Visit note: tray-handling hall of a parts maker

The customer runs its own handling robots around the clock and pays for every repair. It wants a floor-standing six-axis robot arm with a two-pronged fork, to lift trays from one station and set them down at others around it. We expect to sell 400 a year.

What it must do:
- Carry 130 kg on the flange, tool included, with the load's centre up to 300 mm in front of it. The wrist centre must reach 3.2 m from the swivel axis.
- Lift trays of 60 kg, 650 mm deep. They have two channels 60 mm wide and high, 1,500 mm apart. The spacing may change with the next tray.
- Swing through at least 300°, and make a quarter turn, fully loaded at full reach, in 2 s.
- Return to a taught point within 0.2 mm at the flange.

What it must fit:
- The mounting face stands 300 mm above the floor, as on the neighbouring robots. The stand may take 1.2 m square and M20 anchors.
- The hall crane lifts 2.5 t, and must take robot and stand together.
- Supply is 400 V three-phase, with a mean draw of 2.7 kW. The control cabinet is ordered separately.
- The tool face is ISO 9409-1-160-11-M12. The tool needs two air lines at 6 bar and signals. Operators change tools without spanners.

The air holds grinding dust and oil mist, which must stay out of gears and electrics. The fitters want to change any motor or hose in the cell, and go on with the old programs afterwards. With the drives off after a fault, they must be able to let down one axis at a time.

The robot, without cabinet, should cost us no more than 45,000 euros to make. We are a foundry and machine shop. Our lathe takes work up to 500 mm long, and we harden gears but cannot grind their teeth.

# The design

**What the loads ask**

Two cases size the arm. The first is the rating: 130 kg, 300 mm in front of the flange, at full reach. The second is the tray: only 60 kg, but far out on a fork. The first governs shoulder and elbow, the second the wrist.

I set the links at 320 mm from swivel to shoulder, 1,280 for the lower arm, and a forearm of 1,592 that lies 200 above the elbow. With the shoulder at its 85° limit, the wrist centre reaches 320 + 1,280 · sin 85° + √(1,592² + 200²) = 3,200 mm.

**The shoulder cannot carry this alone**

At 45° forward, my mass estimate gives about 11 kNm about the shoulder. The largest drive that I want there, a 44 Nm motor on a 203:1 cycloidal reducer, is rated at 7.0 kNm. Something has to carry the difference.

A counterweight 0.7 m behind the shoulder would need 5,000 / (9.81 · 0.7 · sin 45°) = 1,030 kg to give 5 kNm, and breaks the crane's limit. A gas cylinder is light, but its seals leak and the customer pays for them. I take steel springs.

The balancer pivots 710 mm behind the shoulder and pulls on a crank pin at 185 mm. With the arm upright the rod points at the shoulder axis and gives no torque. At 45° it has moved 69 mm and pulls 22.7 + 0.137 · 69 = 32 kN on a lever of 156 mm, which is 5.0 kNm. About 6 of the drive's 7.0 kNm are then in use. At 85° the pull is 49 kN and the relief 9.0 kNm.

Four nested springs, wound right and left in turn, fit a housing 320 mm across. The outer one sees 8 · 21,800 · 256 / (π · 28³) = 650 MPa at 85°, before curvature is counted. They are hot-coiled, shot-peened and preset.

**One-sided arm, iron near the base, aluminium far out**

A forked lower arm would need a second shoulder bearing and would bury the motor. I put the arm on one side of the frame and the motor on the other, where it comes off with four screws. The reducer's own angular-contact bearings are the joint's bearings.

The balancer pulls in a plane that passes through the arm's box, between two ears. One ear is cast on the frame. The far one is bolted on, because the balancer has to slide in sideways. Half the pull on a lever of 298 mm puts 7.3 kNm on that joint. Two 25 mm dowels, 112 mm apart, take it as 65 kN each; with their share of the direct pull that makes about 145 MPa in shear.

At 400 a year, patterns pay. A welded frame would need its oil chambers, ears and motor seats built up from many plates and then machined anyway. Base, frame, lower arm and elbow housing are sand-cast in ductile iron and milled only at their seats. The lower arm is a box of about 340 by 140 mm with 13 mm walls. Even the shoulder's whole 14 kNm gives only about 15 MPa there, so stiffness is what the section is for. Aluminium would bend more than twice as far.

Further out, weight counts against every joint behind it. The wrist housing and the front forearm tube are therefore A356; the compact tilting housing stays in ductile iron. At the joint between the two tubes the bending is about 2.5 kNm, or 11 MPa in a tube of 170 mm with a 12 mm wall. The lathe's limit splits the forearm: the hollow roll shaft is 496 mm long, and two cast tubes of 440 mm follow it.

**Drive by drive**

*Swivel.* The inertia at full reach is about 130 · 3.7² + 90 · 3.1² + 1,150 = 3,800 kg m². A peak of 7.8 kNm gives 2.05 rad/s². At a top speed of 100°/s, a quarter turn takes 0.90 + 0.85 = 1.75 s.

*Elbow.* Load, wrist and tubes ask about 4.2 kNm with the forearm level; the drive is rated at 4.9.

*Roll.* The cables must pass through the middle, so the shaft has a 95 mm bore. A hollow reducer would do it, but the cost aim speaks for our own gears: two spur stages, 86:14 and 114:14, make 50:1. Unground teeth need play, so the layshaft runs in eccentric bushes that are turned to the wheel's tightest spot and then bonded. The shaft's taper roller bearings are preloaded by a ground spacer.

*Bend.* The tray's centre lies 1.15 m from this axis: 60 · 9.81 · 1.15 = 0.68 kNm. Fork, changer and flange add about 0.2. The rating is 1.04. Roll sees the same 0.88 kNm when the wrist is bent sideways, and is also rated at 1.04.

*Turn.* A tray resting wholly on one prong asks 60 · 9.81 · 0.75 = 0.44 kNm of 0.56.

Motors and cycloidal reducers are bought. Axes 5 and 6 share one motor size, which saves the customer a spare.

**Fork and stand**

The fork is sawn from slotted aluminium profile, joined by laser-cut gussets. A welded fork would be fixed to today's tray, while these prongs shift along the crossbar's slots. They stand 1,500 mm apart and are 40 mm square. Each is 870 mm long, of which 745 lie beyond the gussets. At full reach and 100°/s a tray is thrown outward at 1.75² · 4.35 = 13 m/s², which friction cannot hold, so each prong has a stop 5 mm beyond the tray's far edge. It stands 12 mm above the prong, so that 60 − 40 − 12 = 8 mm of the channel's height stay free. Should one stop take the whole 60 · 13 = 780 N, its two M6 screws, at 8 kN each and a friction of 0.1, hold 1,600 N. The blow after 5 mm of free sliding comes on top and has to be worked out. A bought tool changer lets the fork go. Its lock has an air line of its own, and springs keep it shut when the air fails.

The stand is a rolled drum between two 50 mm plates, with 16 anchors. If the shoulder brakes at its peak, the overturning moment is about 29 kNm. The weight of robot, stand and load holds 12, and four anchors on a 1.0 m lever take the rest at about 4.3 kN each.

**Cables inside, hoses outside**

An outside loop at the base would limit the swing and rub. The motor harness goes up through a steel sleeve with a 90 mm bore in the hollow swivel reducer, and runs inside the lower arm. Tool cables and hoses wear sooner, so most of them run outside in 70 mm conduits, where they can be changed without opening the arm. A spring retractor with 350 mm of travel takes up their slack. Three air lines follow the harness to the elbow and then run in the open: the tool needs two of them, and the changer's lock the third.

A covered pocket in the frame holds two boards. One counts the motors' turns, on a lithium cell when the power is off. The other has six buttons, each of which frees one brake.

The connector plate alone would leave 3 mm gaps at the lid and the floor of the connection box, and let dust in. Behind it lie two rubber strips 10 mm high, which close the gaps and overlap the plate by 7 mm. The plate's sides and the box's stitched seams get sealant. The cables fill neither the 52 mm grommet where the harness enters the box nor the 25 mm one behind the boards, so both are packed with sealing putty once the cables are in.

**Putting it together and keeping it running**

The swivel is built upside down and lowered onto two pins on the stand. The balancer is closed in a guarded press against 23 kN, slid into the near ear, and then gets its far ear. Lower arm, crank pin, elbow unit, forearm and wrist follow. To draw the crank pin later, a jack takes the springs' load.

After a motor change, a two-pin gauge in reamed 7 mm holes on either side of the joint restores the zero. Motors 1 to 4 are open to the fitter. Motor 5 sits under the wrist's cable cover, and motor 6 comes out of the rear of the tilting housing, so these take longest. Each motor contains its axis's brake, so a bolted strut must first lock any joint that could drop or rise; its section, and its seats on either side of each such joint, have to be worked out. Swivel oil drains through a hose to a cock in the base.

**Check against the note**

- Payload of 130 kg: met by calculation for the standing load on all axes.
- Reach of 3.2 m: met only as rounded, 3,199.6 mm at the very end of the shoulder's range.
- Tray of 60 kg, 650 mm deep, channels 1,500 mm apart: met for size and drives; the fork's sag, mostly from twist in the crossbar, has to be worked out from the profile's torsional stiffness, then tested. The bend axis limits such trays to about 75 kg, although the flange rating leaves more. Other spacings: met for closer channels, down to about 940 mm, where the gussets of prongs and stand-off bars meet; wider ones need a longer crossbar, as the prongs already stand at its ends.
- Swing: met, 340°. Quarter turn: 1.75 s calculated, to be tested.
- Return within 0.2 mm: to be tested.
- Mounting height: met, 300 mm. Stand: met, 1,040 mm square with M20 anchors.
- Crane limit: met by estimate, 2,205 kg; the slinging of robot and stand together is not solved. The frame's one seat for an M24 eyebolt carries 1.8 t at best (DIN 580), so lifting points must be added.
- Supply of 400 V: met. Mean draw of 2.7 kW: to be tested.
- Tool face and signals: met. Air and tool change: met, with two lines for the tool and a third for the changer's lock.
- Dust and mist: met by design for the gears, closed by seals and gaskets, and for connection box and boards, closed by gaskets, rubber strips, sealant and putty. Not shown for the wrist's cable coupling, which air reaches through the roll shaft's funnel, two open M8 holes in the forearm tube and the hollow trunnion: all need closing, or the coupling must be a sealed type. Motors and plugs have to be ordered to IP65.
- Hose changes in the cell: to be tested. Motor changes: missed until the strut is worked out. Old programs afterwards: to be tested with the gauge.
- Letting down one axis: each brake can be freed by itself while the cabinet supplies 24 V; how gently the axis then sinks is to be tested.
- Running around the clock: not shown. The life of springs, reducers and roll gears has to be worked out for the customer's cycle, which we must ask for.
- 45,000 euros: not costed; castings, machining and bought parts have to be priced before release. Sand castings, our own spur gears and sawn profiles serve it.

Some weak spots stay open. Springs driven to 85° every cycle have a finite life, to be calculated with curvature counted. With the outer one broken, the shoulder brake must still hold 14 − 9.0 · 27 / 49 = 9 kNm there, which has to be checked. An empty, folded arm is overbalanced, so it can rise when the shoulder brake is freed. With the drives off, the cabinet therefore shorts the windings of all six motors, which slows a freed axis both ways; I put that in its order. I estimate 1.4 mrad of tilt at the shoulder seat at full reach, about 4 mm at the wrist; the customer must say whether the stations allow that. The shoulder reducer comes close to its tilting limit when the swivel accelerates; if the exact sum exceeds the maker's limit, the swivel's peak must come down. The hose plate at the flange blocks the last degrees of bend until the flange has made a quarter turn: its tongue must be reshaped, or the control must bar that position.

The model that follows doesn't have the strut yet. I hold back its release until it does, since an arm without its brake could drop on the fitter.

design.py (build123d, millimetres) builds the pieces and their assembly, and ends with product, the parts list, where each made piece names the folder of its shop programs. Its other words: bodies: what moves as one, the first standing still; joins: how the copies of a body hold; joints: a tree, each at 0 in the pose drawn; stops: copies that meet at the end of a range; loops: pins that close a linkage; couples: gears, screws, belts and cables; springs: their two ends; cables: drawn only; order: each copy with the way it comes from, and how far; show: about six seconds of the product at work; stands: false if it is held, hung or bolted down; mounted: what a wall, door or bench holds; yearly: how many are made in a year; spec: the ratings, loads, sizes and flows of such a product; turn: leaves its place by turning; drives: what moves each axis; tools: tool points with their payload; tolerances: datums, sizes and fits that matter, by piece. Part 1 of 5:

FILE: design.py
"""Six-axis industrial robot, 130 kg at 3.2 m, on its riser, with dress pack and fork."""

import math
from collections import defaultdict, namedtuple
from functools import cache

from build123d import *


# A spot is a pair across an axis: (y, z) across X, (x, z) across Y, (x, y) across Z. A level lies along that axis.
# A corner of an outline or profile is (u, v), (u, v, radius) or (u, v, -chamfer). Profiles are (radius, level).
O = (0, 0)


def polar(radius, angle, centre=O):
    return centre[0] + radius * math.cos(math.radians(angle)), centre[1] + radius * math.sin(math.radians(angle))


def circle(pcd, count, start=0, centre=O):
    return [polar(pcd / 2, start + 360 * k / count, centre) for k in range(count)]


def grid(du, dv, centre=O):
    return sorted({(centre[0] + a * du / 2, centre[1] + b * dv / 2) for a in (-1, 1) for b in (-1, 1)})


def direction(start, end):
    return math.degrees(math.atan2(end[1] - start[1], end[0] - start[0]))


def askew(along, aside, angle, centre=O):
    return polar(aside, angle + 90, polar(along, angle, centre))


def clusters(pcd, start=0):
    """Three groups of four bolts, between the three cranks of a cycloidal reducer."""
    return [polar(pcd / 2, start + 120 * k + a) for k in range(3) for a in (-30, -10, 10, 30)]


# ---- Axes
RISER_H = 300
SHOULDER = (-320, 780)
ARM_L = 1280
ELBOW_RISE = 200
FOREARM_L = 1592
FLANGE_L = 200
FORK_ROLL = 31
HEAD = (0, ARM_L)  # the elbow axis on the lower arm
ELBOW = (0, -ELBOW_RISE)  # the same axis on the elbow housing
DRAFT = 1.5
EDGE_BREAK = 1  # on flame-cut and cast rims that a hand meets

# ---- Bought drives
Motor = namedtuple("Motor", "frame length pcd spigot bolt flange shaft plug kg torque")
MOTORS = {
    1: Motor(165, 225, 200, 130, 10, 18, 40, 182, 21, 22),
    2: Motor(165, 355, 200, 130, 10, 18, 40, 312, 36, 44),
    3: Motor(165, 285, 200, 130, 10, 18, 40, 242, 29, 33),
    4: Motor(130, 245, 155, 110, 8, 14, 30, 205, 15, 22),
    5: Motor(100, 190, 115, 80, 6, 11, 25, 102, 7, 7),  # axes 5 and 6
}
MOTOR_STUB, MOTOR_SPIGOT_L, SOCKET_L = 18, 8, 28
MOTOR_SEALS = {40: (40, 52, 7), 30: (30, 42, 7), 25: (25, 37, 7)}  # by shaft: DIN 3760 lip seals that keep the gear oil out of the motors
PORTS = {165: ((32, -16), (12, 26)), 130: ((20, -12), (12, 16)), 100: ((20, -9), (12, 15))}  # by frame, for power and for the resolver: thread and offset
SOCKETS = {32: (36, 40, 24, 34), 20: (24, 26, 16, 24), 12: (14, 15, 7, 24)}  # by thread: flats, coupling ring, mouth, height
Reducer = namedtuple("Reducer", "d body carrier back flange front out pcd count bolt hub_pcd hub_bolt bore kg ratio")
REDUCERS = {  # levels count from the flange's rear face toward the output
    1: Reducer(400, 340, 300, 20, 35, 110, 135, 372, 16, 12, 250, 16, 124, 88, 184),
    2: Reducer(395, 340, 300, 54, 36, 68, 80, 370, 16, 12, 200, 16, 44, 100, 203),
    3: Reducer(325, 276, 240, 45, 32, 72, 85, 302, 16, 12, 180, 16, 44, 56, 193),
    5: Reducer(208, 172, 148, 12, 16, 54, 64, 191, 12, 8, 100, 10, 30, 13, 102),
    6: Reducer(183, 150, 128, 22, 16, 38, 46, 168, 12, 8, 76, 10, 30, 9, 101),
}
CENTRE_GEAR_D, SWIVEL_PINION_D, CARRIER_FLOOR = 264, 36, 20
HUB_DOWELS = {k: [polar(REDUCERS[k].hub_pcd / 2, a) for a in angles] for k, angles in ((1, [180]), (2, [0]), (3, [180]), (5, [90, 270]))} | {6: [(24, 0)]}  # they clock each link on its carrier
BIG_DOWEL, SMALL_DOWEL = (12, 40), (10, 24)
# Beside a spigot or a round dowel, a diamond dowel only clocks: it is relieved along the line to them. Length of the relief and width of the lands
DIAMONDS, DIAMOND_PLAY, DIAMOND_PRESS = {BIG_DOWEL: (22, 2), SMALL_DOWEL: (12, 2)}, 0.01, 0.03
SPIGOT_5_D = 60  # it centres the tilt housing on its carrier

# ---- Spur gears
Gear = namedtuple("Gear", "module teeth shift start end thinning", defaults=[0.05])
ROLL_PINION, LAY_WHEEL = Gear(2, 14, 0.4, 119, 142), Gear(2, 86, -0.4, 120, 141)
LAY_PINION, ROLL_WHEEL = Gear(2.5, 14, 0.4, 141, 181), Gear(2.5, 114, -0.4, 144, 179)
BEND_PINION, IDLER, BEND_WHEEL = Gear(2, 37, 0, 148, 164, 0.12), Gear(2, 90, 0, 147, 164, 0.12), Gear(2, 68, 0, 148, 164, 0.12)
# Two eccentric bushes, turned to one mark and bonded, set the layshaft in to the wheel's tightest spot: 1.2 minutes of arc remain at the forearm
BUSH_D, BUSH_THROW, SET_IN = 68, 0.3, 0.1
BUSH_HOLES = grid(0, 60)
SMALL_KEY, BIG_KEY = (8, 7, 14, 4), (32, 18, 42, 11)  # DIN 6885 A and B: width, height, length of the seat, depth in the shaft
BIG_KEY_CORNER, ROLL_BORE = 5, 125
LAY_SEAT_R, ROLL_SEAT_R = 15.025, ROLL_BORE / 2 + 0.015  # both wheels are shrunk on over their keys


def centres(a, b):
    return a.module * (a.teeth + b.teeth) / 2


# ---- Bearings and lip seals: bore, outside, width
SMALL_BEARING, PIVOT_BEARING, ROLL_BEARING, BEND_BEARING = (25, 52, 15), (50, 90, 28), (130, 180, 32), (80, 110, 16)
CENTRE_BEARING, CENTRE_BEARING_Z, CENTRE_SEAT_D = (120, 150, 16), 384, 150.04  # pressed on its gear first, it slides into the frame with retaining compound
INPUT_BEARING, INPUT_COLLAR = (30, 47, 9), (109, 131)
FRONT_SEAL, REAR_SEAL, SLEEVE_SEAL = (150, 180, 13), (105, 130, 12), (100, 120, 12)


def housed(b):
    """The middle of N7 on a bearing's outside."""
    return round(b[1] - (0.024 if b[1] < 80 else 0.03), 3)


def journal(b):
    """The middle of m5 on a bearing's bore."""
    return round(b[0] + (0.014 if b[0] < 50 else 0.02), 3)


def pilot(d):
    """A milled seat for the spigot of a bought motor or reducer."""
    return round(d + (0.06 if d < 200 else 0.1), 2)


GASKET_T, GASKET_GAP = 1, 0.8  # free and squeezed

# ---- Riser, from the floor
PLATE_W, PLATE_T, PLATE_CORNER = 1040, 50, 100
ANCHORS = [*grid(970, 240), *grid(970, 640), *grid(240, 970), *grid(640, 970)]
DRUM_D, DRUM_T = 850, 12
TOP_D, TOP_HOLE, PAD_D, PAD_DEPTH = 915, 480, 250, 2
TOP_BREAK = PAD_DEPTH + EDGE_BREAK  # deep enough to stay where the pads run out
DRUM_TOP = RISER_H + PAD_DEPTH - PLATE_T

# ---- Base and frame, from the middle of the base's underside
FEET, FOOT_R, FOOT_T, SOLE = (45, 135, 225, 315), 400, 45, 4
GUIDE_HOLES, LEVELLING_HOLES = ([polar(r, a) for a in FEET] for r in (430, 466))
LOCATING_PIN = [(0, -12), (6.015, -12, -1), (6.015, 0), (7.985, 0), (7.985, 18), (6.9, 22), (0, 22)]  # DIN 6321: one round, one relieved along their pitch
STOP_SEATS, SEAT_HOLE_R, SEAT_HOLE_Z, SHOULDER_HOLE = [37.5 + 15 * k for k in range(20)], 288, 164, (0, -268)
SEAT_HOLES = [polar(SEAT_HOLE_R, a) for a in STOP_SEATS]
SEAT_FACE_D, SEAT_FACE_Z = 12, 176  # a spot face starts each drill square on the slope
NECK_TOP, FRAME_Z, DECK_UNDER, DECK_Z = 290, 295, 398, 420
CARRIER_Z = FRAME_Z - REDUCERS[1].out
BASE_DRUM = [(0, SOLE), (314, SOLE), (309, 164, 10), (224, 198, 14), (221, NECK_TOP), (0, NECK_TOP)]
BASE_ROOM = [(0, -30), (295, -30), (297, SOLE), (292, 146, 14), (225, 160, 14), (165, 122, 14), (62, 122, 5), (60, 140), (62, 165), (203, 165, 6), (206, NECK_TOP), (204, 325), (0, 325)]
DUCT_END, DUCT_W, LID_Z = 430, 240, 203
DISC = [(0, FRAME_Z), (245, FRAME_Z), (245, 355, 8), (222, 361, 10), (202, 408, 20), (0, 417)]
MOTOR_1 = polar((CENTRE_GEAR_D + SWIVEL_PINION_D) / 2, -45)
MOTOR_1_SEAT_D, SLEEVE_SEAT_D = 218, 134
STOP_PIN = (-275, 0)
CHEEK = [(*SHOULDER, 242), (-370, 440, 110), (-118, 356, 30)]
APRON, APRON_Y = [(*SHOULDER, 150), (-356, 446, 78), (-212, 440, 72)], -64
BUTTRESS = [(0, [(-456, 570, 30), (-410, 346, 50), (-102, 346, 20), (-98, 570, 24)]), (46, [(-425, 567, 30), (-380, 348, 50), (-103, 348, 20), (-99, 567, 24)]),
            (150, [(-140, 388, 14), (-140, 351, 14), (-108, 351, 14), (-108, 388, 14)])]  # level and section
NICHE_FLOOR = 18
BUTTRESS_ROOM = [(NICHE_FLOOR, [(-398, 540, 24), (-355, 378, 30), (-210, 354, 30), (-130, 372, 16), (-130, 540, 16)]), (88, [(-220, 436, 16), (-204, 374, 12), (-180, 366, 12), (-135, 372, 12), (-134, 436, 16)])]
CHEEK_OUT, CHEEK_IN, SEAT_2, MOTOR_2_Y = -44, 12, 20, -92
LIFT_HOLE, CHEEK_HOLE, CHEEK_PAD = (-335, 1000), polar(210, 164, SHOULDER), polar(203, 74, SHOULDER)  # M24 for an eyebolt, M10
POCKET, POCKET_SIZE, POCKET_RIM = (-290, 465), (250, 160, 55), 18
POCKET_SEAT = (POCKET_SIZE[0] + 8, POCKET_SIZE[1] + 8, POCKET_SIZE[2] + 4)
POCKET_CABLE = (POCKET[0] + 86, POCKET[1])
BUTTRESS_WINDOWS = [(76, 70, 30, POCKET_CABLE), (56, 60, 24, (-305, POCKET[1]))]
BOARD_Y, BOARD_T = -12, 1.6
MEASURE_BOARD, MEASURE_HOLES = (144, 84), grid(132, 72)
CELL_HOLDER, CELL_RIVETS = (-6, -28), [(-8.75, -34), (-55.25, -22)]
BRAKE_BOARD, BRAKE_HOLES, STANDOFF_L = (150, 56), [*grid(140, 46), *grid(0, 46)], 14
BUTTONS = [(20 * k - 50, 0) for k in range(6)]
MEASURE_PLUGS = [(53, -35), *((16 * k - 46 + 12 * (k > 2), 35) for k in range(6))]  # the supply, then axes 1 to 6
BRAKE_PLUGS = [(-67, 2.5), *((x, -16) for x, _ in BUTTONS)]
BEAM = (218, 392)
SILL, SILL_Y, EAR_OUT = [(218, 312, 10), (256, 312, 20), (378, 420, 14), (378, 458, 10), (218, 458, 10)], (-80, 36), -54
BEAM_DOWELS = grid(112, 0, BEAM)
SLEEVE_END, SLEEVE_RING_Z = CARRIER_Z - 10, DECK_Z - 9
SLEEVE = [(45, SLEEVE_END, 2.5), (49.98, SLEEVE_END, -2), (49.98, DECK_Z), (65, DECK_Z), (65, DECK_Z + 6, -1), (45, DECK_Z + 6, 4)]  # it lines the whole reducer and holds its oil
SLEEVE_GROOVE = (47.6, SLEEVE_RING_Z - 2, SLEEVE_RING_Z + 2)  # radius, from, to
FILLER, FILLER_Z, DRAIN, DRAIN_COCK, COCK_Y = (-12, -152), 404, (-88, 0), (0, 70), 313  # axis 1 is filled to 60 under the filler's seat, over its gears, and drained by a hose
STOP = [(8.75, 215), (20, 215, -2), (20, 325, -1), (8.75, 325)]

# ---- Balancer: z runs from the trunnions to the eye
SLOPE, PIVOT_L, CRANK_R, BALANCER_Y = 11, 710, 185, 190
PIVOT, CRANK = polar(PIVOT_L, -SLOPE, SHOULDER), polar(CRANK_R, -SLOPE)
EYE_Z = PIVOT_L - CRANK_R
FAR_EAR_IN = 2 * BALANCER_Y - CHEEK_IN
BEAM_ROOM, BEAM_WINDOW = [(-4, (104, 58, 16)), (FAR_EAR_IN + 50, (58, 38, 14))], [(252, 270, 8), (309, 270, 8), (309, 422, 20), (168, 398, 10), (168, 366, 10), (252, 352, 12)]
EAR_T = 72
TRUNNION_Y = BALANCER_Y - CHEEK_IN  # the trunnion's shoulder
PIVOT_PIN_D = PIVOT_BEARING[0] - 0.03  # the pull stands still on the inner rings, so the trunnions slide in, with retaining compound
CAN_REAR, CAN_NOSE, SPRING_REAR, SPRING_FRONT = -110, 415, -80, 378
CAN = [(0, CAN_REAR), (176, CAN_REAR), (176, -72, 8), (160, -55, 10), (160, CAN_NOSE - 19, 22), (80, CAN_NOSE - 15, 8), (76, CAN_NOSE), (0, CAN_NOSE)]
CAN_ROOM = [(0, CAN_REAR - 60), (146, CAN_REAR - 60), (146, SPRING_FRONT, 6), (42, SPRING_FRONT, 5), (42, CAN_NOSE + 60), (0, CAN_NOSE + 60)]
END_PLATE_T = 12
ROD_REAR, ROD_END, ROD_THREAD = -84, 350, (30, 2, 45)
ROD = [(0, ROD_REAR), (29.97, ROD_REAR, -1), (29.97, ROD_END, -1), (15, ROD_END), (15, ROD_END + ROD_THREAD[2], -1.5), (0, ROD_END + ROD_THREAD[2])]
ROD_RELIEF = (13.4, ROD_END, ROD_END + 6)  # radius, from, to
PISTON = [(0, -106), (70, -106), (142, -96), (142, SPRING_REAR, -1), (49, SPRING_REAR), (49, -66, -3), (30, -66, -1), (30, ROD_REAR), (0, ROD_REAR)]
ROD_BUSH, WIPER, GUIDE_REAR, WIPER_Z = (60, 65, 40), (60, 70, 7), 205, 334
GUIDE = [(32.5, GUIDE_REAR, -1), (42, GUIDE_REAR, -3), (42, SPRING_FRONT - 5), (44.98, SPRING_FRONT - 2), (44.98, CAN_NOSE), (70, CAN_NOSE), (70, CAN_NOSE + 14, -1), (35.5, CAN_NOSE + 14, -1),
         (35.5, WIPER_Z + 10), (35, WIPER_Z + 8), (35, WIPER_Z), (32.5, WIPER_Z, -0.5), (32.5, WIPER_Z - ROD_BUSH[2]), (31, WIPER_Z - ROD_BUSH[2]), (31, GUIDE_REAR + ROD_BUSH[2]), (32.5, GUIDE_REAR + ROD_BUSH[2])]
CAN_LUG, CAN_LUG_X = (0, 140), 172  # M12 for an eyebolt
EYE_R, NEAR_EAR_R, FAR_EAR_R = 61, 62, 63
EYE_WEB, EYE_WEB_T, EYE_BOSS_D = (0, EYE_Z - 70, 16), 38, 118  # the eye tapers into its shank
NIPPLES = {"Rod eye": ((0, EYE_Z), EYE_R), "Frame": ((CHEEK_IN - PIVOT_BEARING[2] / 2, PIVOT[1]), PIVOT[0] + NEAR_EAR_R),
           "Far ear": ((FAR_EAR_IN + PIVOT_BEARING[2] / 2, PIVOT[1]), PIVOT[0] + FAR_EAR_R)}  # spot and level, over each bearing's grease groove
CAP = [(0, 10), (50, 10), (56, 0), (104, 0), (104, 6, -1), (72, 6), (58, 17, 4), (0, 17)]
Spring = namedtuple("Spring", "wire outer coils free fitted")
# Four nested springs, wound right and left in turn, pull 23 kN with the arm upright and 49 kN at 85 degrees
SPRINGS = {name: Spring(*sizes, SPRING_FRONT - SPRING_REAR) for name, sizes in (
    ("Outer spring", (28, 284, 6, 615)), ("Second spring", (22, 222, 8, 630)), ("Third spring", (17, 172, 11, 650)), ("Inner spring", (14, 132, 14, 605)))}

# ---- Lower arm, from the shoulder axis. Rows: z, front x, rear x, inner y, outer y
ARM_ROWS = [(0, -178, 168, 108, 258), (160, -218, 132, 117, 260), (320, -234, 103, 129, 270), (480, -228, 106, 142, 283), (640, -213, 128, 156, 296),
            (800, -204, 147, 168, 309), (960, -198, 163, 178, 321), (1120, -188, 176, 184, 331), (1280, -140, 134, 188, 335)]
ARM_PARTING, ARM_WALL, ARM_CORNER = 224, 13, 24
HUB_Y, HUB_OUT = SEAT_2 + REDUCERS[2].out, 266
SLOT_IN, SEAT_RELIEF_R, TRACK_W = 155, 74, 30
SEAT_3, WEB_Y, MOTOR_3_Y, WELL_FLOOR = 165, 160, 97, 119
HEAD_Y, HEAD_OUT = SEAT_3 + REDUCERS[3].out, 342
OVAL, OVAL_SIZE, BOSS_Y = (-45, 570), (62, 92, 26), 126
ARM_WINDOW = (-15, 1000)
ARM_HOLDERS = [((60, 300), 282), ((78, 690), 314)]  # spot and level
LUG_2, LUG_3, LUG_W = 90, -43, 50  # angles and width of the lugs
RANGES = {"swivel": (-170, 170), "shoulder": (-65, 85), "elbow": (-180, 70), "roll": (-300, 300), "bend": (-120, 120), "turn": (-360 - FORK_ROLL, 360 - FORK_ROLL)}
# Just past each end of its range, a lug squeezes a polyurethane block against a cast abutment
Damper = namedtuple("Damper", "centre lines width height level lean screws")
DAMPER_R, DAMPER_BACK, DAMPER_T, DAMPER_PLATE = 222, 55, 28, 4
DAMPERS = {"Shoulder": Damper(SHOULDER, [LUG_2 + a for a in RANGES["shoulder"]], 46, 62, 55, DRAFT, grid(0, 36, (-9, 0))),
           "Elbow": Damper(ELBOW, [LUG_3 - a for a in RANGES["elbow"][::-1]], 60, 26, 176, 0, grid(30, 0))}
ABUTMENT_2, ABUTMENT_3 = [(197, 54), (233, 54), (203, 124), (169, 124)], [(188, DAMPER_BACK), (251, DAMPER_BACK), (232, 89), (175, 89)]  # along the lug and beyond it
EYE_IN, EYE_OUT = BALANCER_Y - PIVOT_BEARING[2] / 2, BALANCER_Y + PIVOT_BEARING[2] / 2
CRANK_PIN = [(0, 108), (24.985, 108, -1.5), (24.985, EYE_OUT), (30.98, EYE_OUT, -0.5), (30.98, HUB_OUT), (48, HUB_OUT), (48, HUB_OUT + 8, -1), (0, HUB_OUT + 8)]  # it slides into its bearing with retaining compound

# ---- Elbow housing, from the forearm's axis above the elbow
NOSE, CASE_FRONT, CASE_FLOOR, CASE_REAR, COVER_REAR = -245, 95, 117, 183, 245
GEAR_LINE = 193
LAYSHAFT = polar(centres(LAY_PINION, ROLL_WHEEL) - SET_IN, GEAR_LINE)
BUSH_SEAT, LAY_FLOAT = polar(-BUSH_THROW, GEAR_LINE + 90, LAYSHAFT), 0.2
MOTOR_4 = polar(centres(ROLL_PINION, LAY_WHEEL), GEAR_LINE, LAYSHAFT)
BARREL = [(0, NOSE), (118, NOSE), (118, -170, 30), (106, -120, 30), (106, CASE_FRONT + 5), (0, CASE_FRONT + 5)]
GEAR_CASE = [(0, 0, 163), (-287, 0, 40), (-294, -108, 30)]
CASE_WALL, COVER_WALL, MOTOR_3_SEAT_W, MOTOR_4_SEAT_Y = 15, 22, 170, -180
FRONT_BEARING_X, REAR_BEARING_X = NOSE + 15, CASE_FLOOR - ROLL_BEARING[2]
FLANGE_D, FLANGE_T, TUBE_D, TUBE_WALL, PILOT_D = 232, 22, 170, 12, 160
SHAFT_FACE, NUT_X, NUT_W, TAB_T = NOSE - 3 - FLANGE_T, ROLL_WHEEL.end, 20, 2
THREAD_END, CONE_BACK = NUT_X + TAB_T + NUT_W + 2, FRONT_BEARING_X + ROLL_BEARING[2]
NUT_RELIEF = (58.4, NUT_X - 5, NUT_X)  # radius, from, to: under the wheel, so that the thread centres the tab washer
TAB_SLOT = (16, 54)  # for the tab washer MB 24: width, and its floor from the axis
SLIDING_R = ROLL_BEARING[0] / 2 - 0.015  # only the front cone's own seat is tight
# The lathe takes 500, so the roll shaft and the forearm tube are two pieces
ROLL_SHAFT = [(47.5, SHAFT_FACE + 6), (PILOT_D / 2, SHAFT_FACE + 6), (PILOT_D / 2, SHAFT_FACE, -1), (FLANGE_D / 2, SHAFT_FACE, -1), (FLANGE_D / 2, NOSE - 3, -1), (75, NOSE - 3),
              (75, FRONT_BEARING_X, -1), (journal(ROLL_BEARING) / 2, FRONT_BEARING_X), (journal(ROLL_BEARING) / 2, CONE_BACK), (SLIDING_R, CONE_BACK), (SLIDING_R, CASE_FLOOR - 1, -1),
              (ROLL_SEAT_R, CASE_FLOOR - 1), (ROLL_SEAT_R, NUT_RELIEF[1], -0.5), (60, NUT_RELIEF[1]), (60, THREAD_END, -1.5), (REAR_SEAL[0] / 2, THREAD_END), (REAR_SEAL[0] / 2, 226, -1), (47.5, 226)]
SHAFT_RELIEF = (64.5, CONE_BACK, REAR_BEARING_X - 2)  # radius, from, to
REAR_SEAL_X = 211
FUNNEL = [(41, 130), (45, 130, -1), (45, 228), (59.9, 228, -1), (59.9, COVER_REAR), (98, COVER_REAR), (98, COVER_REAR + 14, 10), (41, COVER_REAR + 14, 26)]
TUBE_L, EXTENDER_L = 440, 440
TUBE_SPOTS = [polar(102, a) for a in range(30, 360, 30) if a != 180]
TUBE_HOLES, EXTENDER_HOLES, EXTENDER_PAD = grid(106, 0, (-314, 0)), grid(0, 36, (-210, 0)), 106  # M8 for hose holders
TUBE_DOWEL = (102, 0)
PAD_Z, PADS = 125, (-190, 20)
RAIL_Y, RAIL = -124, (-170, 30)

# ---- Wrist, from the point where its three axes meet
WRIST_REAR = FOREARM_L + SHAFT_FACE - TUBE_L - EXTENDER_L
GAP_Y, CABLE_FACE, GEAR_FLOOR, GEAR_FACE = 96, -135, 118, 165
THROAT = [(-170, -170), (270, -170), (270, -115), (166, -98, 6), (181, -60, 120)]
WRIST_SIDE = [(0, 0, 124), (300, 0, 106)]
WRIST_NEAR = [(0, 0, 104), (300, 0, 106)]
CABLE_SIDE = [(-22, 0, 98), (315, -76, 22), (402, -22, 18), (402, 22, 18), (315, 76, 22)]
MOTOR_POCKET = [(225, -54, 20), (335, -54, 20), (385, 0, 22), (335, 54, 20), (225, 54, 20)]
CABLE_WAY = [(-32, 0, 60), (270, 0, 58)]
IDLER_AT = (centres(BEND_WHEEL, IDLER), 0)
MOTOR_5 = (IDLER_AT[0] + centres(IDLER, BEND_PINION), 0)
MOTOR_5_SEAT_D, IDLER_BOSS, IDLER_BEARING_Y = 133, 141, 149  # the faced boss holds the idler clear of the reducer's case
IDLER_FLOOR, IDLER_SCREW_Y = 121, 159
IDLER_PIN = [(4.5, IDLER_FLOOR + 1), (12.495, IDLER_FLOOR + 1, -1), (12.495, IDLER.end), (16, IDLER.end), (16, IDLER.end + 4, -0.5), (7.5, IDLER.end + 4), (7.5, IDLER_SCREW_Y), (4.5, IDLER_SCREW_Y)]
SEAT_5 = GEAR_FLOOR + REDUCERS[5].flange
TILT_FACE, TILT_BOSS, SEAT_6 = SEAT_5 - REDUCERS[5].out, -88, -124
DRIVEN_BOSS_D, COUPLING, COUPLING_SIZE = 130, (170, 0), (76, 52, 24)
TILT = [(0, SEAT_6), (92, SEAT_6), (92, -94, 6), (84, -84, 6), (84, 64, 14), (0, 70)]
TRUNNION = [(20, CABLE_FACE - 5, 3), (45, CABLE_FACE - 5, -1), (45, CABLE_FACE), (journal(BEND_BEARING) / 2, CABLE_FACE), (journal(BEND_BEARING) / 2, CABLE_FACE + 18),
            (39.98, CABLE_FACE + 22), (39.98, TILT_BOSS + 4, -1), (20, TILT_BOSS + 4, -1)]
OUTPUT_6 = -SEAT_6 + REDUCERS[6].out
# ISO 9409-1-160-11-M12: 200 across, pilot 100 H7, dowel hole 12 H7
TOOL_PCD, TOOL_DOWEL_D = 160, 12
TOOL_DOWEL, *TOOL_SPOTS = circle(TOOL_PCD, 12)
TOOL_FLANGE = [(0, OUTPUT_6), (64, OUTPUT_6), (64, OUTPUT_6 - 4, -0.5), (73, OUTPUT_6 - 4, -1), (73, 178), (100, 178, -1), (100, FLANGE_L, -1), (50, FLANGE_L, -1), (50, FLANGE_L - 8), (0, FLANGE_L - 8)]

# ---- Fork: x along the flange's axis, y along the crossbar; 40-series profiles with 8 mm slots
DRESS_T, CHANGER_L = 12, 116
PROFILE, CROSSBAR_L, STANDOFF_SPAN, STANDOFF_BAR_L, PRONG_L = 40, 1540, 360, 295, 870
GUSSET_T, GUSSET_ROW, GUSSET_L = 4, (32, 62, 92, 122), 145
PACKER_L, BACK_PLATE = 120, (120, 2 * PROFILE, 6)
BACK_BAR_X = -FLANGE_L - DRESS_T - CHANGER_L - PROFILE / 2
CROSSBAR_X = BACK_BAR_X - STANDOFF_BAR_L - PROFILE
PRONG_STOP = (60, 30, 12)  # low enough to pass through the tray's channel on top of the prong
PRONG_STOP_X = CROSSBAR_X - GUSSET_L - 650 - 5 - PRONG_STOP[0] / 2  # 5 beyond a tray that is 650 deep
TONGUE_Y, BLOCK_Z, BLOCK = -40, -455, (110, 40, 50)

# ---- Dress pack and boxes
CONDUIT_D, HOLDER_RISE, HOLDER_PITCH = 70, 66, 84
CLAMP = (110, 50, 50)
SHEET_T, RAIL_T, BRACKET_T = 3, 6, 8
SHOULDER_HOLDER, SHOULDER_CLAMP, FAR_CLAMP = (-55, 655), (70, 790), (335, 795)
BOX_FLOOR, BOX_REAR, BOX_W, PANEL_T = 33, 575, 560, 4
PANEL_STRIP, PANEL_STRIP_L = 10, 490  # between the box wall's flanges
ENTRY, ENTRY_D = (0, 92), 2 * SLEEVE[0][0]  # the harness leaves the box and the sleeve through grommets of one size
BOX_EARTH, BASE_EARTH, LUG_T = (450, -130), (340, -75), 1
BOX_PATH = [(BOX_REAR, 245), (BOX_REAR, BOX_W / 2), (DUCT_END + 2, BOX_W / 2), (DUCT_END + 2, -BOX_W / 2), (BOX_REAR, -BOX_W / 2), (BOX_REAR, -245)]
CONNECTORS, SIGNAL_PLUGS = [(-205, 124), (110, 124)], [(-110, 100), (-50, 100), (10, 100)]
AIR_INLETS = [(-70, 155), (35, 155), (165, 155)]  # two for the tool, one for the changer's lock
BATTEN_X, BATTEN = 485, (38, 710, 56)
VALVES = [(420, -45), (420, 60), (420, 185)]
ELBOW_BRACKET_PATH, ELBOW_BRACKET_R = [(45, -390), (45, MOTOR_3_Y), (-82, MOTOR_3_Y)], 12
BULKHEAD, AIR_FITTING = (-305, -395), (-330, -445)
TRAY_Z, TRAY_T, TRAY_HOLDER = 175, 10, (-265, 190)
TRAY = [(-220, -155, 8), (350, -155, 8), (350, -40, 8), (45, 60, 20), (-190, 60, 20), (-240, 110, 20), (-240, 248, 8), (-290, 248, 8), (-290, 30, 20), (-220, -40, 20)]
RETRACTOR, RETRACTOR_D, RETRACTOR_WALL, RETRACTOR_X = (-100, 252), 130, 5, (-220, 370)
SADDLES, SLIDER_D, SLIDER_X, STROKE, SPRING_SEAT, FRONT_STOP = (-65, 325), 50, (-370, 330), 350, -200, -170
SLIDER_BUSH, RAIL_BUSH = (SLIDER_D, 55, 40), (25, 28, 50)  # ISO 3547: bore, outside, length
FRONT_CAP = [(27.5, -240, -1), (48, -240), (65, -228, 4), (65, RETRACTOR_X[0]), (59.4, RETRACTOR_X[0]), (59.4, SPRING_SEAT, -1), (40, SPRING_SEAT), (40, FRONT_STOP, -2), (27.5, FRONT_STOP, -1)]
REAR_CAP = [(0, 420), (40, 420), (40, 350), (59.4, 350, -1), (59.4, RETRACTOR_X[1]), (65, RETRACTOR_X[1]), (65, 405, 40), (36, 452), (28, 452), (28, 476, 12), (0, 476)]
SLIDER_PISTON = [(13, 330), (25.1, 330), (25.1, FRONT_STOP + STROKE, -1), (40, FRONT_STOP + STROKE, -2), (40, 330), (59.2, 330, -1), (59.2, 350, -1), (13, 350)]
PISTON_BUSH = [(6.75, 330), (12.85, 330, -0.5), (12.85, 350.1), (25, 350.1), (25, 355, -1), (6.75, 355)]  # it takes the screw's preload off the plastic
RETURN_SPRING = Spring(7, 118, 15, 640, SLIDER_X[1] - SPRING_SEAT)  # 130 to 550 N, guided by the tube's bore
HOSE_HEAD_X, HOSE_HEAD = (-435, -310), (90, 130)
HOSES = grid(54, 84, RETRACTOR)
FOOT_Y, FOOT_W = (-65, 130), 50
GUIDE_BAR, GUIDE_BAR_H, GUIDE_BAR_Y = (HOSE_HEAD_X[1] - FOOT_W / 2, 157), 60, (-115, 130)  # it runs on the rod and keeps the head upright
ROD_RAIL, ROD_RAIL_D, ROD_RAIL_X = (105, 153), RAIL_BUSH[0], (HOSE_HEAD_X[1] - FOOT_W - STROKE, 262)
ROD_RAIL_GROUND = ROD_RAIL_D - 0.05  # with its chrome on, it slides through the feet's reamed bores

# ---- Screws: class 12.9 on reducers, gear cover, balancer and tool, else 8.8, all with thread locker. Carriers and gear cover lie metal on metal, with flange sealant.
# Heads bear at the level "head"; the thread begins at "joint"; "depth" is given where it is tapped through or stops short of an oil chamber.
PITCH = {3: 0.5, 4: 0.7, 5: 0.8, 6: 1, 8: 1.25, 10: 1.5, 12: 1.75, 16: 2, 20: 1.5, 24: 3}
CLEAR = {3: 3.4, 4: 4.5, 5: 5.5, 6: 6.6, 8: 9, 10: 11, 12: 13.5, 16: 17.5, 24: 26}
CAP_HEAD = {3: (5.5, 2.5), 4: (7, 3), 5: (8.5, 4), 6: (10, 5), 8: (13, 6), 10: (16, 8), 12: (18, 10), 16: (24, 14)}
PLUG_D = 20  # oil plugs and cable glands, M20 x 1.5
Bolts = namedtuple("Bolts", "axis spots head joint d length depth", defaults=[None])


def case_spots(r, centre=O):
    return circle(r.pcd, r.count, 180 / r.count, centre)


def motor_bolts(m, axis, centre, level, way, turn=0, depth=None):
    return Bolts(axis, circle(m.pcd, 4, 45 + turn, centre), level - way * m.flange, level, m.bolt, {10: 30, 8: 25, 6: 20}[m.bolt], depth)


BASE_BOLTS = Bolts("Z", [polar(FOOT_R, a + b) for a in FEET for b in (-7.5, 7.5)], FOOT_T + 4, 0, 24, 90, PLATE_T)
CARRIER_1_BOLTS = Bolts("Z", clusters(REDUCERS[1].hub_pcd), 125, CARRIER_Z, 16, 60)
CASE_1_BOLTS = Bolts("Z", case_spots(REDUCERS[1]), FRAME_Z - REDUCERS[1].flange, FRAME_Z, 12, 55)
STOP_BOLT = Bolts("Z", [STOP_PIN], STOP[0][1], STOP[-1][1], 16, 130)
SLEEVE_BOLTS = Bolts("Z", circle(116, 3, 15), DECK_Z + 6, DECK_Z, 5, 16)
MOTOR_1_BOLTS = motor_bolts(MOTORS[1], "Z", MOTOR_1, DECK_Z, -1, 45)
CASE_2_BOLTS = Bolts("Y", case_spots(REDUCERS[2], SHOULDER), SEAT_2 + REDUCERS[2].flange, SEAT_2, 12, 55)
MOTOR_2_BOLTS = motor_bolts(MOTORS[2], "Y", SHOULDER, MOTOR_2_Y, 1)
CARRIER_2_BOLTS = Bolts("Y", clusters(REDUCERS[2].hub_pcd, 60), HUB_Y + 35, HUB_Y, 16, 60)
FAR_EAR_BOLTS = Bolts("Y", grid(114, 58, BEAM), FAR_EAR_IN + EAR_T, FAR_EAR_IN, 16, 100)
POCKET_BOLTS = Bolts("Y", [*grid(140, 142, POCKET), *grid(232, 0, POCKET)], MOTOR_2_Y - GASKET_GAP - SHEET_T, MOTOR_2_Y, 6, 12)
MEASURE_BOLTS = Bolts("Y", [(POCKET[0] + u, POCKET[1] + v) for u, v in MEASURE_HOLES], BOARD_Y - BOARD_T, BOARD_Y, 3, 8)
GUARD_BOLTS = Bolts("Z", grid(140, 0), SHEET_T + 2, SHEET_T, 3, 5, SHEET_T)
SHOULDER_BRACKET_BOLTS = Bolts("Y", grid(0, 40, (-118, 790)), MOTOR_2_Y - BRACKET_T, MOTOR_2_Y, 10, 25)
FAR_BRACKET_BOLTS = Bolts("Y", grid(50, 0, PIVOT), FAR_EAR_IN + EAR_T + BRACKET_T, FAR_EAR_IN + EAR_T, 10, 25)
END_PLATE_BOLTS = Bolts("Z", [polar(162, a + b) for a in FEET for b in (-14, 14)], CAN_REAR - END_PLATE_T, CAN_REAR, 12, 30)
CAP_BOLTS = Bolts("Z", circle(180, 4, 45), CAN_REAR - END_PLATE_T - 6, CAN_REAR - END_PLATE_T, 8, 16, END_PLATE_T)
PISTON_BOLTS = Bolts("Z", circle(34, 4, 45), PISTON[0][1], ROD_REAR, 12, 40)
GUIDE_BOLTS = Bolts("Z", circle(118, 4, 45), CAN_NOSE + 14, CAN_NOSE, 8, 25)
CRANK_BOLTS = Bolts("Y", grid(0, 80, CRANK), HUB_OUT + 8, HUB_OUT, 8, 20)
CASE_3_BOLTS = Bolts("Y", case_spots(REDUCERS[3], ELBOW), SEAT_3 + REDUCERS[3].flange, SEAT_3, 12, 50, 21)
CARRIER_3_BOLTS = Bolts("Y", [(u, ARM_L + v) for u, v in clusters(REDUCERS[3].hub_pcd)], HEAD_Y + 35, HEAD_Y, 16, 60)
MOTOR_3_BOLTS = motor_bolts(MOTORS[3], "Y", ELBOW, MOTOR_3_Y, 1, depth=14.5)
MOTOR_4_BOLTS = motor_bolts(MOTORS[4], "X", MOTOR_4, CASE_FRONT, 1)
GEAR_COVER_BOLTS = Bolts("X", [*(polar(155.5, a) for a in (-90, -30, 30, 90)), (-173, 90), (-310, 23), (-310, -124), (-160, -143)], CASE_REAR + 15, CASE_REAR, 6, 25)
COVER_DOWELS, COVER_DOWEL_FLOOR = [(-148, 96), (-115, -139)], CASE_REAR - 18  # either side of the layshaft, whose tooth force they take
FUNNEL_BOLTS = Bolts("X", circle(160, 4, 45), COVER_REAR + 8, COVER_REAR, 5, 16)
CLIP_BOLT = Bolts("X", [(-250, -105)], COVER_REAR + 3, COVER_REAR, 6, 12)
ELBOW_BRACKET_BOLTS = Bolts("Y", [(-60, -322), (0, -322)], MOTOR_3_Y - BRACKET_T, MOTOR_3_Y, 8, 20)
RAIL_BOLTS = Bolts("Y", grid(70, 0, RAIL), RAIL_Y - RAIL_T, RAIL_Y, 6, 16)
TRAY_BOLTS = Bolts("Z", [(x, y) for x in PADS for y in (-22, 36)], TRAY_Z + TRAY_T, PAD_Z, 10, 75)
TUBE_BOLTS = Bolts("X", TUBE_SPOTS, FLANGE_T, 0, 12, 40, FLANGE_T + 1)  # about a flange joint, heads to the rear
CASE_5_BOLTS = Bolts("Y", case_spots(REDUCERS[5]), SEAT_5, GEAR_FLOOR, 8, 30, 16)
IDLER_BOLT = Bolts("Y", [IDLER_AT], IDLER_SCREW_Y, IDLER_FLOOR, 8, 50)
CARRIER_5_BOLTS = Bolts("Y", circle(REDUCERS[5].hub_pcd, 8, 22.5), TILT_FACE + 55, TILT_FACE, 10, 70, 22)
MOTOR_5_BOLTS = motor_bolts(MOTORS[5], "Y", MOTOR_5, GAP_Y, 1)
MOTOR_6_BOLTS = motor_bolts(MOTORS[5], "X", O, SEAT_6 + REDUCERS[6].back, -1)
CASE_6_BOLTS = Bolts("X", case_spots(REDUCERS[6]), SEAT_6 - REDUCERS[6].flange, SEAT_6, 8, 30)
COUPLING_BOLTS = Bolts("Y", grid(0, 70, COUPLING), CABLE_FACE - 4, CABLE_FACE, 6, 16)
TRUNNION_BOLTS = Bolts("Y", circle(60, 6, 30), CABLE_FACE - 5, TILT_BOSS + 4, 8, 70)
WRIST_COVER_BOLTS = Bolts("Y", [*(polar(116, a) for a in range(90, 271, 45)), *grid(0, 220, (100, 0)), *grid(0, 208, (200, 0)), *(polar(98, a, (300, 0)) for a in range(-90, 91, 60))], GEAR_FACE + 7, GEAR_FACE, 6, 20)
CABLE_COVER_BOLTS = Bolts("Y", [(-104, 0), *grid(0, 164, (110, 0)), *grid(0, 100, (378, 0))], CABLE_FACE - 15, CABLE_FACE, 6, 25)
FLANGE_BOLTS = Bolts("Z", circle(REDUCERS[6].hub_pcd, 8, 22.5), OUTPUT_6 + 11, OUTPUT_6, 10, 25)
TOOL_BOLTS = Bolts("Z", circle(TOOL_PCD, 6, 30), FLANGE_L + DRESS_T + 25, FLANGE_L, 12, 55, 22)
BACK_BAR_BOLTS = Bolts("X", grid(80, PROFILE), BACK_BAR_X - PROFILE / 2 - BACK_PLATE[2], BACK_BAR_X + PROFILE / 2, 10, 65)
BLOCK_BOLTS = Bolts("X", grid(0, 28, (TONGUE_Y, BLOCK_Z)), -FLANGE_L - DRESS_T, -FLANGE_L, 8, 25)
LID_BOLTS = Bolts("Z", grid(0, 170, (385, 0)), LID_Z + PANEL_T, LID_Z, 10, 25)
PANEL_BOLTS = Bolts("X", grid(512, 130, (0, 118)) + grid(512, 0, (0, 118)), BOX_REAR + PANEL_T, BOX_REAR, 4, 8, PANEL_T)
BOX_EARTH_BOLT = Bolts("Z", [BOX_EARTH], LID_Z + PANEL_T + LUG_T, LID_Z - LUG_T, 6, 16)
BASE_EARTH_BOLT = Bolts("Z", [BASE_EARTH], LID_Z - 10 + LUG_T, LID_Z - 10, 6, 12)
CHEEK_PLUGS = [polar(135, a, SHOULDER) for a in (90, 143, 270)]
DISC_PLUG = (0, 325)
# To fill and to drain
ELBOW_PLUGS, GEAR_COVER_PLUGS, WRIST_COVER_PLUGS = [(105, -215), (-110, -330)], [(-112, 68), (-70, -119)], [(350, 0), (60, -70)]
# Zero of each axis: a two-pin gauge drops into a reamed hole on either side of the joint. Way, spot and level of the floor
GAUGE_D = 7
GAUGE_HOLES = {"Base": [("+Y", (0, 276), 214)], "Frame": [("+Y", (0, 308), 237), ("+Z", (SHOULDER[0], -10), 1022)], "Lower arm": [("+Z", (0, 38), 257), ("+X", (190, ARM_L), 179)],
               "Elbow housing": [("+X", (148, ELBOW[1]), 175), ("-Y", (NOSE + 9, 0), -110)], "Roll shaft": [("-X", (0, SHAFT_FACE + FLANGE_T / 2), -108)],
               "Wrist housing": [("+Z", (0, -105), 96)], "Tilt housing": [("+Z", O, 76), ("+Z", (-109, 0), 84)], "Tool flange": [("-Y", (0, 189), -92)]}


# ---------------------------------------------------------------- Sketches and features


def point(axis, spot, level):
    u, v = spot
    return Vector({"X": (level, u, v), "Y": (u, level, v), "Z": (u, v, level)}[axis])


def across(axis, level):
    return {"X": Plane.YZ.offset(level), "Y": Plane.XZ.offset(-level), "Z": Plane.XY.offset(level)}[axis]


def seat(axis, spot=O, level=0, way=1, turn=0):
    """A place whose z runs along the axis (way -1: against it), and whose x is turned by that angle."""
    return Plane(point(axis, spot, level), point(axis, polar(1, turn), 0), point(axis, O, math.copysign(1, way))).location


def outline(corners):
    """A polygon with sharp, rounded or chamfered corners."""
    ends = []
    for before, corner, after in zip([corners[-1], *corners], corners, [*corners[1:], corners[0]]):
        p, size = Vector(corner[:2]), corner[2] if len(corner) > 2 else 0
        a, b = (Vector(before[:2]) - p).normalized(), (Vector(after[:2]) - p).normalized()
        half = math.radians(a.get_angle(b)) / 2
        back = size / math.tan(half) if size > 0 else -size
        ends.append((p + a * back, p + (a + b).normalized() * (size / math.sin(half) - size) if size > 0 else None, p + b * back))
    with BuildSketch() as sketch:
        with BuildLine():
            for (start, middle, end), following in zip(ends, [*ends[1:], ends[0]]):
                if middle is not None:
                    ThreePointArc(start, middle, end)
                elif start != end:
                    Line(start, end)
                if end != following[0]:
                    Line(end, following[0])
        make_face()
    return sketch.sketch


def hull(circles, inset=0):
    """The outline of a belt round circles (u, v, radius), given anticlockwise."""
    angles = [math.degrees(math.atan2(b[1] - a[1], b[0] - a[0]) - math.acos((a[2] - b[2]) / math.dist(a[:2], b[:2]))) for a, b in zip(circles, [*circles[1:], circles[0]])]
    with BuildSketch() as sketch:
        with BuildLine():
            for k, (here, there) in enumerate(zip(circles, [*circles[1:], circles[0]])):
                sweep_angle = (angles[k] - angles[k - 1]) % 360
                ThreePointArc(*(polar(here[2] - inset, angles[k - 1] + sweep_angle * f, here) for f in (0, 0.5, 1)))
                Line(polar(here[2] - inset, angles[k], here), polar(there[2] - inset, angles[k], there))
        make_face()
    return sketch.sketch


def oblong(width, height, radius=0, centre=O, turn=0):
    with BuildSketch() as sketch:
        with Locations(centre):
            RectangleRounded(width, height, radius, rotation=turn) if radius else Rectangle(width, height, rotation=turn)
    return sketch.sketch


def disc(d, centre=O):
    with BuildSketch() as sketch:
        with Locations(centre):
            Circle(d / 2)
    return sketch.sketch


def hexagon(flats):
    return outline([polar(flats / math.sqrt(3), a) for a in range(0, 360, 60)])


def pad(sketch, axis, start, end, draft=0, edge=0, mode=Mode.ADD):
    """Extrudes a sketch from level to level, with draft, and rounds the far edge."""
    way = point(axis, O, math.copysign(1, end - start))
    face = (across(axis, start) * sketch).face()
    with BuildPart() as tool:
        extrude(face if face.normal_at().dot(way) > 0 else -face, amount=abs(end - start), taper=draft)
        if edge:
            fillet(tool.faces().sort_by(Axis((0, 0, 0), way))[-1].edges(), edge)
    add(tool.part, mode=mode)

def pocket(sketch, axis, start, end, draft=0, edge=0):
    pad(sketch, axis, start, end, draft, edge, Mode.SUBTRACT)


def slab(sketch, axis, low, high, edges=(0, 0), parting=0):
    """A cast shape with draft both ways from the parting."""
    for end, edge in zip((low, high), edges):
        pad(sketch, axis, parting, end, DRAFT, edge)


def blend(axis, *sections, mode=Mode.ADD):
    """A ruled loft through (level, sketch) pairs."""
    loft([(across(axis, level) * sketch).face() for level, sketch in sections], ruled=True, mode=mode)


def root_fillet(builder, radius):
    """Rounds the seam that the last feature made."""
    fillet(sorted(builder.edges(Select.NEW), key=lambda edge: tuple(edge.center())), radius)


def turned(profile, axis="Z", centre=O, mode=Mode.ADD):
    with BuildPart() as tool:
        revolve((Plane.XZ * outline(profile)).face(), Axis.Z)
    add(seat(axis, centre, turn=7) * tool.part, mode=mode)


def ring(bore_d, d, start, end, edge=0):
    """The profile of a ring with chamfered edges."""
    return [(bore_d / 2, start, -edge), (d / 2, start, -edge), (d / 2, end, -edge), (bore_d / 2, end, -edge)]


def holes(axis, spots, d, start, end):
    with Locations(*[seat(axis, spot, min(start, end)) for spot in spots]):
        Cylinder(d / 2, abs(end - start), align=(Align.CENTER, Align.CENTER, Align.MIN), mode=Mode.SUBTRACT)


def bore(axis, spot, d, mouth, floor, lead=1):
    """A seat with a lead-in chamfer at its mouth."""
    turned([(0, mouth), (d / 2 + lead, mouth), (d / 2, mouth + math.copysign(lead, floor - mouth)), (d / 2, floor), (0, floor)], axis, spot, Mode.SUBTRACT)


def thread_end(b):
    depth = b.depth or math.ceil(b.length - abs(b.head - b.joint) + 2 * PITCH[b.d])
    return b.joint + math.copysign(depth, b.joint - b.head)


def drilled(sizes):
    """Unlike holes in one cut: axis, spot, diameter and the two levels of each."""
    add([seat(axis, spot, min(ends)) * Solid.make_cylinder(d / 2, max(ends) - min(ends)) for axis, spot, d, *ends in sizes], mode=Mode.SUBTRACT)


def tapped(*groups):
    drilled((b.axis, spot, b.d, b.joint, thread_end(b)) for b in groups for spot in b.spots)


def cleared(b, sink_d=0, sink=0):
    """Clearance holes, with counterbores or spot faces over the heads."""
    holes(b.axis, b.spots, CLEAR[b.d], b.head, b.joint)
    if sink_d:
        holes(b.axis, b.spots, sink_d, b.head, b.head + math.copysign(sink, b.head - b.joint))


def gauge_holes(piece):
    drilled((axis, spot, GAUGE_D, floor, floor + int(sign + "12")) for (sign, axis), spot, floor in GAUGE_HOLES[piece])


def grease_way(piece):
    spot, level = NIPPLES[piece]
    holes("X", [spot], 6, level + 1, level - 20)


def abutments(d, corners):
    """The outlines of a joint's two abutments."""
    return [outline([(*askew(r, side * t, line, d.centre), 4) for r, t in corners]) for line, side in zip(d.lines, (-1, 1))]


def damper_seats(d):
    """On the abutments' faces, with z toward the lug and x outward."""
    return [Plane(point("Y", askew(DAMPER_R, side * (DAMPER_BACK + 0.12 * d.lean), line, d.centre), d.level), point("Y", polar(side, line), 0), point("Y", polar(-side, line + 90), 0)).location * Rot(d.lean, 0, 90 - 90 * side)
            for line, side in zip(d.lines, (-1, 1))]


def damper_bolts(d):
    return Bolts("Z", d.screws, DAMPER_PLATE, 0, 6, 16)


def damper_holes(d):
    b = damper_bolts(d)
    with Locations(*[at * Pos(*spot, 1) for at in damper_seats(d) for spot in b.spots]):
        Cylinder(b.d / 2, 1 - thread_end(b), align=(Align.CENTER, Align.CENTER, Align.MAX), mode=Mode.SUBTRACT)


def folded(path, t, axis, start, end, radius=None):
    """Sheet that lies left of a path, bent at its corners; the inner radius is one thickness unless given."""
    r = radius or t
    lefts = [Vector(a[1] - b[1], b[0] - a[0]).normalized() for a, b in zip(path, path[1:])]
    near, far = [], []
    for p, a, b in zip(path, [lefts[0], *lefts], [*lefts, lefts[-1]]):
        side, q = round(a.cross(b).Z), Vector(p) + (a + b) * (t / (1 + a.dot(b)))
        near.append((*p, {1: r + t, 0: 0, -1: r}[side]))
        far.append((q.X, q.Y, {1: r, 0: 0, -1: r + t}[side]))
    pad(outline(near + far[::-1]), axis, start, end)


def tip_radius(g):
    return g.module * (g.teeth / 2 + 1 + g.shift)


def teeth(g):
    """Extrudes a wheel with 20 degree involute teeth; one tooth lies on +x."""
    pressure, pitch_r, tip = math.radians(20), g.module * g.teeth / 2, tip_radius(g)
    base, root = pitch_r * math.cos(pressure), tip - 2.25 * g.module
    thick = g.module * (math.pi / 2 + 2 * g.shift * math.tan(pressure)) - g.thinning

    def half(r):
        roll = math.acos(min(base / r, 1))
        return math.degrees(thick / pitch_r / 2 + math.tan(pressure) - pressure - math.tan(roll) + roll)

    low, edges = max(base, root), []
    for k in range(g.teeth):
        a = 360 * k / g.teeth
        for side in (-1, 1):
            edges.append(Edge.make_three_point_arc(*(polar(r, a + side * half(r)) for r in (low, (3 * low + 2 * tip) / 5, tip))))
            if base > root:
                edges.append(Edge.make_line(polar(root, a + side * half(low)), polar(low, a + side * half(low))))
        edges.append(Edge.make_line(polar(tip, a - half(tip)), polar(tip, a + half(tip))))
        edges.append(Edge.make_line(polar(root, a + half(low)), polar(root, a + 360 / g.teeth - half(low))))
    pad(Face(Wire(edges)), "Z", g.start, g.end)


def key_outline(key, level=0):
    return hull([(0, level - (key[2] - key[0]) / 2, key[0] / 2), (0, level + (key[2] - key[0]) / 2, key[0] / 2)])


def keyseat(key, d, g):
    pocket(key_outline(key, (g.start + g.end) / 2), "X", d / 2 - key[3], d / 2 + 1)


def keyway_top(key, d):
    return d / 2 + key[1] - key[3] + 0.3


def keyed_bore(key, d, g):
    turned([(0, g.start), (d / 2 + 0.5, g.start), (d / 2, g.start + 0.5), (d / 2, g.end - 0.5), (d / 2 + 0.5, g.end), (0, g.end)], mode=Mode.SUBTRACT)
    pocket(oblong(keyway_top(key, d), key[0], 0, (keyway_top(key, d) / 2, 0)), "Z", g.start, g.end)


def round_piece(profile):
    with BuildPart() as piece:
        turned(profile)
    return piece.part


# ---------------------------------------------------------------- Riser


def make_floor_plate():
    with BuildPart() as plate:
        pad(outline([(*polar(PLATE_W / math.sqrt(2), a), -PLATE_CORNER) for a in FEET]), "Z", 0, PLATE_T)
        chamfer(plate.edges().group_by(Axis.Z)[-1], EDGE_BREAK)
        holes("Z", ANCHORS, 22, 0, PLATE_T)
    return plate.part


def make_riser_shell():
    """Half of the drum: the whole is longer than the cutting table"""
    with BuildPart() as shell:
        revolve((Plane.YZ * outline(ring(DRUM_D - 2 * DRUM_T, DRUM_D, PLATE_T, DRUM_TOP))).face(), -Axis.Z, 180)
    return shell.part


def make_top_plate():
    with BuildPart() as plate:
        turned([(TOP_HOLE / 2, PAD_DEPTH - PLATE_T), (TOP_D / 2, PAD_DEPTH - PLATE_T, -EDGE_BREAK), (TOP_D / 2, PAD_DEPTH, -TOP_BREAK), (TOP_HOLE / 2, PAD_DEPTH)])
        holes("Z", [polar(FOOT_R, a) for a in FEET], PAD_D, 0, PAD_DEPTH)
        tapped(BASE_BOLTS)
        holes("Z", GUIDE_HOLES[1::2], 12, 0, -PLATE_T)
    return plate.part


# ---------------------------------------------------------------- Base and frame


def base_foot():
    with BuildPart() as foot:
        pad(outline([(270, -118), (385, -108, 20), (492, -46, 24), (492, 46, 24), (385, 108, 20), (270, 118)]), "Z", SOLE, FOOT_T + 3, 3, 8)
        pad(hull([(385, -56, 32), (456, 0, 28), (385, 56, 32)]), "Z", SOLE, 0, 5)
        for y in (-88, 88):
            blend("Z", (FOOT_T - 6, oblong(112, 24, 8, (316, y))), (168, oblong(62, 17, 7, (296, y))))
            root_fillet(foot, 6)
    return foot.part


def stop_seat():
    """One of the raised seats, every 15 degrees, that take extra stops."""
    with BuildPart() as raised:
        pad(outline([(-36, -24, 8), (36, -31, 8), (36, 31, 8), (-36, 24, 8)]), "Z", -3, 6, 30)
    return Pos(269, 0, 180) * Rot(0, 22, 0) * raised.part


@cache
def base_body():
    foot, raised = base_foot(), stop_seat()
    with BuildPart() as base:
        turned(BASE_DRUM)
        add([Rot(0, 0, a) * foot for a in FEET])
        add([Rot(0, 0, a) * raised for a in STOP_SEATS])
        pad(oblong(DUCT_END - 190, DUCT_W, 22, ((DUCT_END + 190) / 2, 0)), "Z", SOLE, LID_Z - 8, 2, 12)
        root_fillet(base, 6)
        pad(oblong(76, 48, 10, (-STOP_PIN[0], 0)), "Z", LID_Z - 12, 258, 2, 5)
        root_fillet(base, 6)
        for spot in LID_BOLTS.spots:
            pad(disc(36, spot), "Z", LID_Z - 12, LID_Z, 5)
    return base.part


def base_core():
    """The room underneath, the reducer's well and the cable tunnel."""
    with BuildPart() as core:
        turned(BASE_ROOM)
        slab(oblong(220, 200, 20, (360, 0)), "Z", -20, 148, (0, 12), SOLE)
    return core.part


def make_base():
    body, core = base_body(), base_core()
    with BuildPart() as base:
        add(body)
        add(core, mode=Mode.SUBTRACT)
        bore("Z", O, pilot(REDUCERS[1].carrier), CARRIER_Z + 5, CARRIER_Z)
        cleared(CARRIER_1_BOLTS, 28, 5)
        cleared(BASE_BOLTS._replace(head=FOOT_T), 50, 4)
        holes("Z", GUIDE_HOLES + LEVELLING_HOLES, 16, 0, FOOT_T + 4)
        holes("Z", SEAT_HOLES, SEAT_FACE_D, SEAT_FACE_Z, LID_Z)
        holes("Z", SEAT_HOLES, 8, SEAT_HOLE_Z, SEAT_FACE_Z)
        holes("Z", [SHOULDER_HOLE], 22, SEAT_HOLE_Z + 4, LID_Z)
        holes("Z", HUB_DOWELS[1], BIG_DOWEL[0], CARRIER_1_BOLTS.head - 5, CARRIER_Z)
        holes("Z", [DRAIN], 30, CARRIER_1_BOLTS.head - 5, CARRIER_Z)
        holes("Y", [DRAIN_COCK], PLUG_D, COCK_Y - 25, COCK_Y)
        gauge_holes("Base")
        holes("Z", [BASE_EARTH], 32, BASE_EARTH_BOLT.joint, LID_Z)
        tapped(LID_BOLTS, BASE_EARTH_BOLT)
    return base.part


def frame_buttress():
    with BuildPart() as buttress:
        blend("Y", *((level, outline(section)) for level, section in BUTTRESS))
        pad(outline(BUTTRESS[0][1]), "Y", 0, -22, 2, 14)
    return buttress.part


def frame_ear():
    with BuildPart() as ear:
        slab(outline(SILL), "Y", *SILL_Y, (6, 6))
        slab(hull([(*PIVOT, NEAR_EAR_R), (216, 432, 30), (316, 430, 30)]), "Y", EAR_OUT, CHEEK_IN, (14, 3))
        root_fillet(ear, 12)
    return ear.part


def frame_deck():
    with BuildPart() as deck:
        pad(hull([(0, 0, 74), (*polar(100, 180, MOTOR_1), 22), (*polar(100, 270, MOTOR_1), 16), (*polar(96, -45), 147), (*polar(100, 0, MOTOR_1), 16), (200, 0, 32)]), "Z", 340, DECK_Z + 8)
        pocket(outline([(-250, DECK_Z + 1.5), (0, DECK_Z + 6.5), (250, DECK_Z + 1.5), (250, 450), (-250, 450)]), "X", -100, 300)
    return deck.part
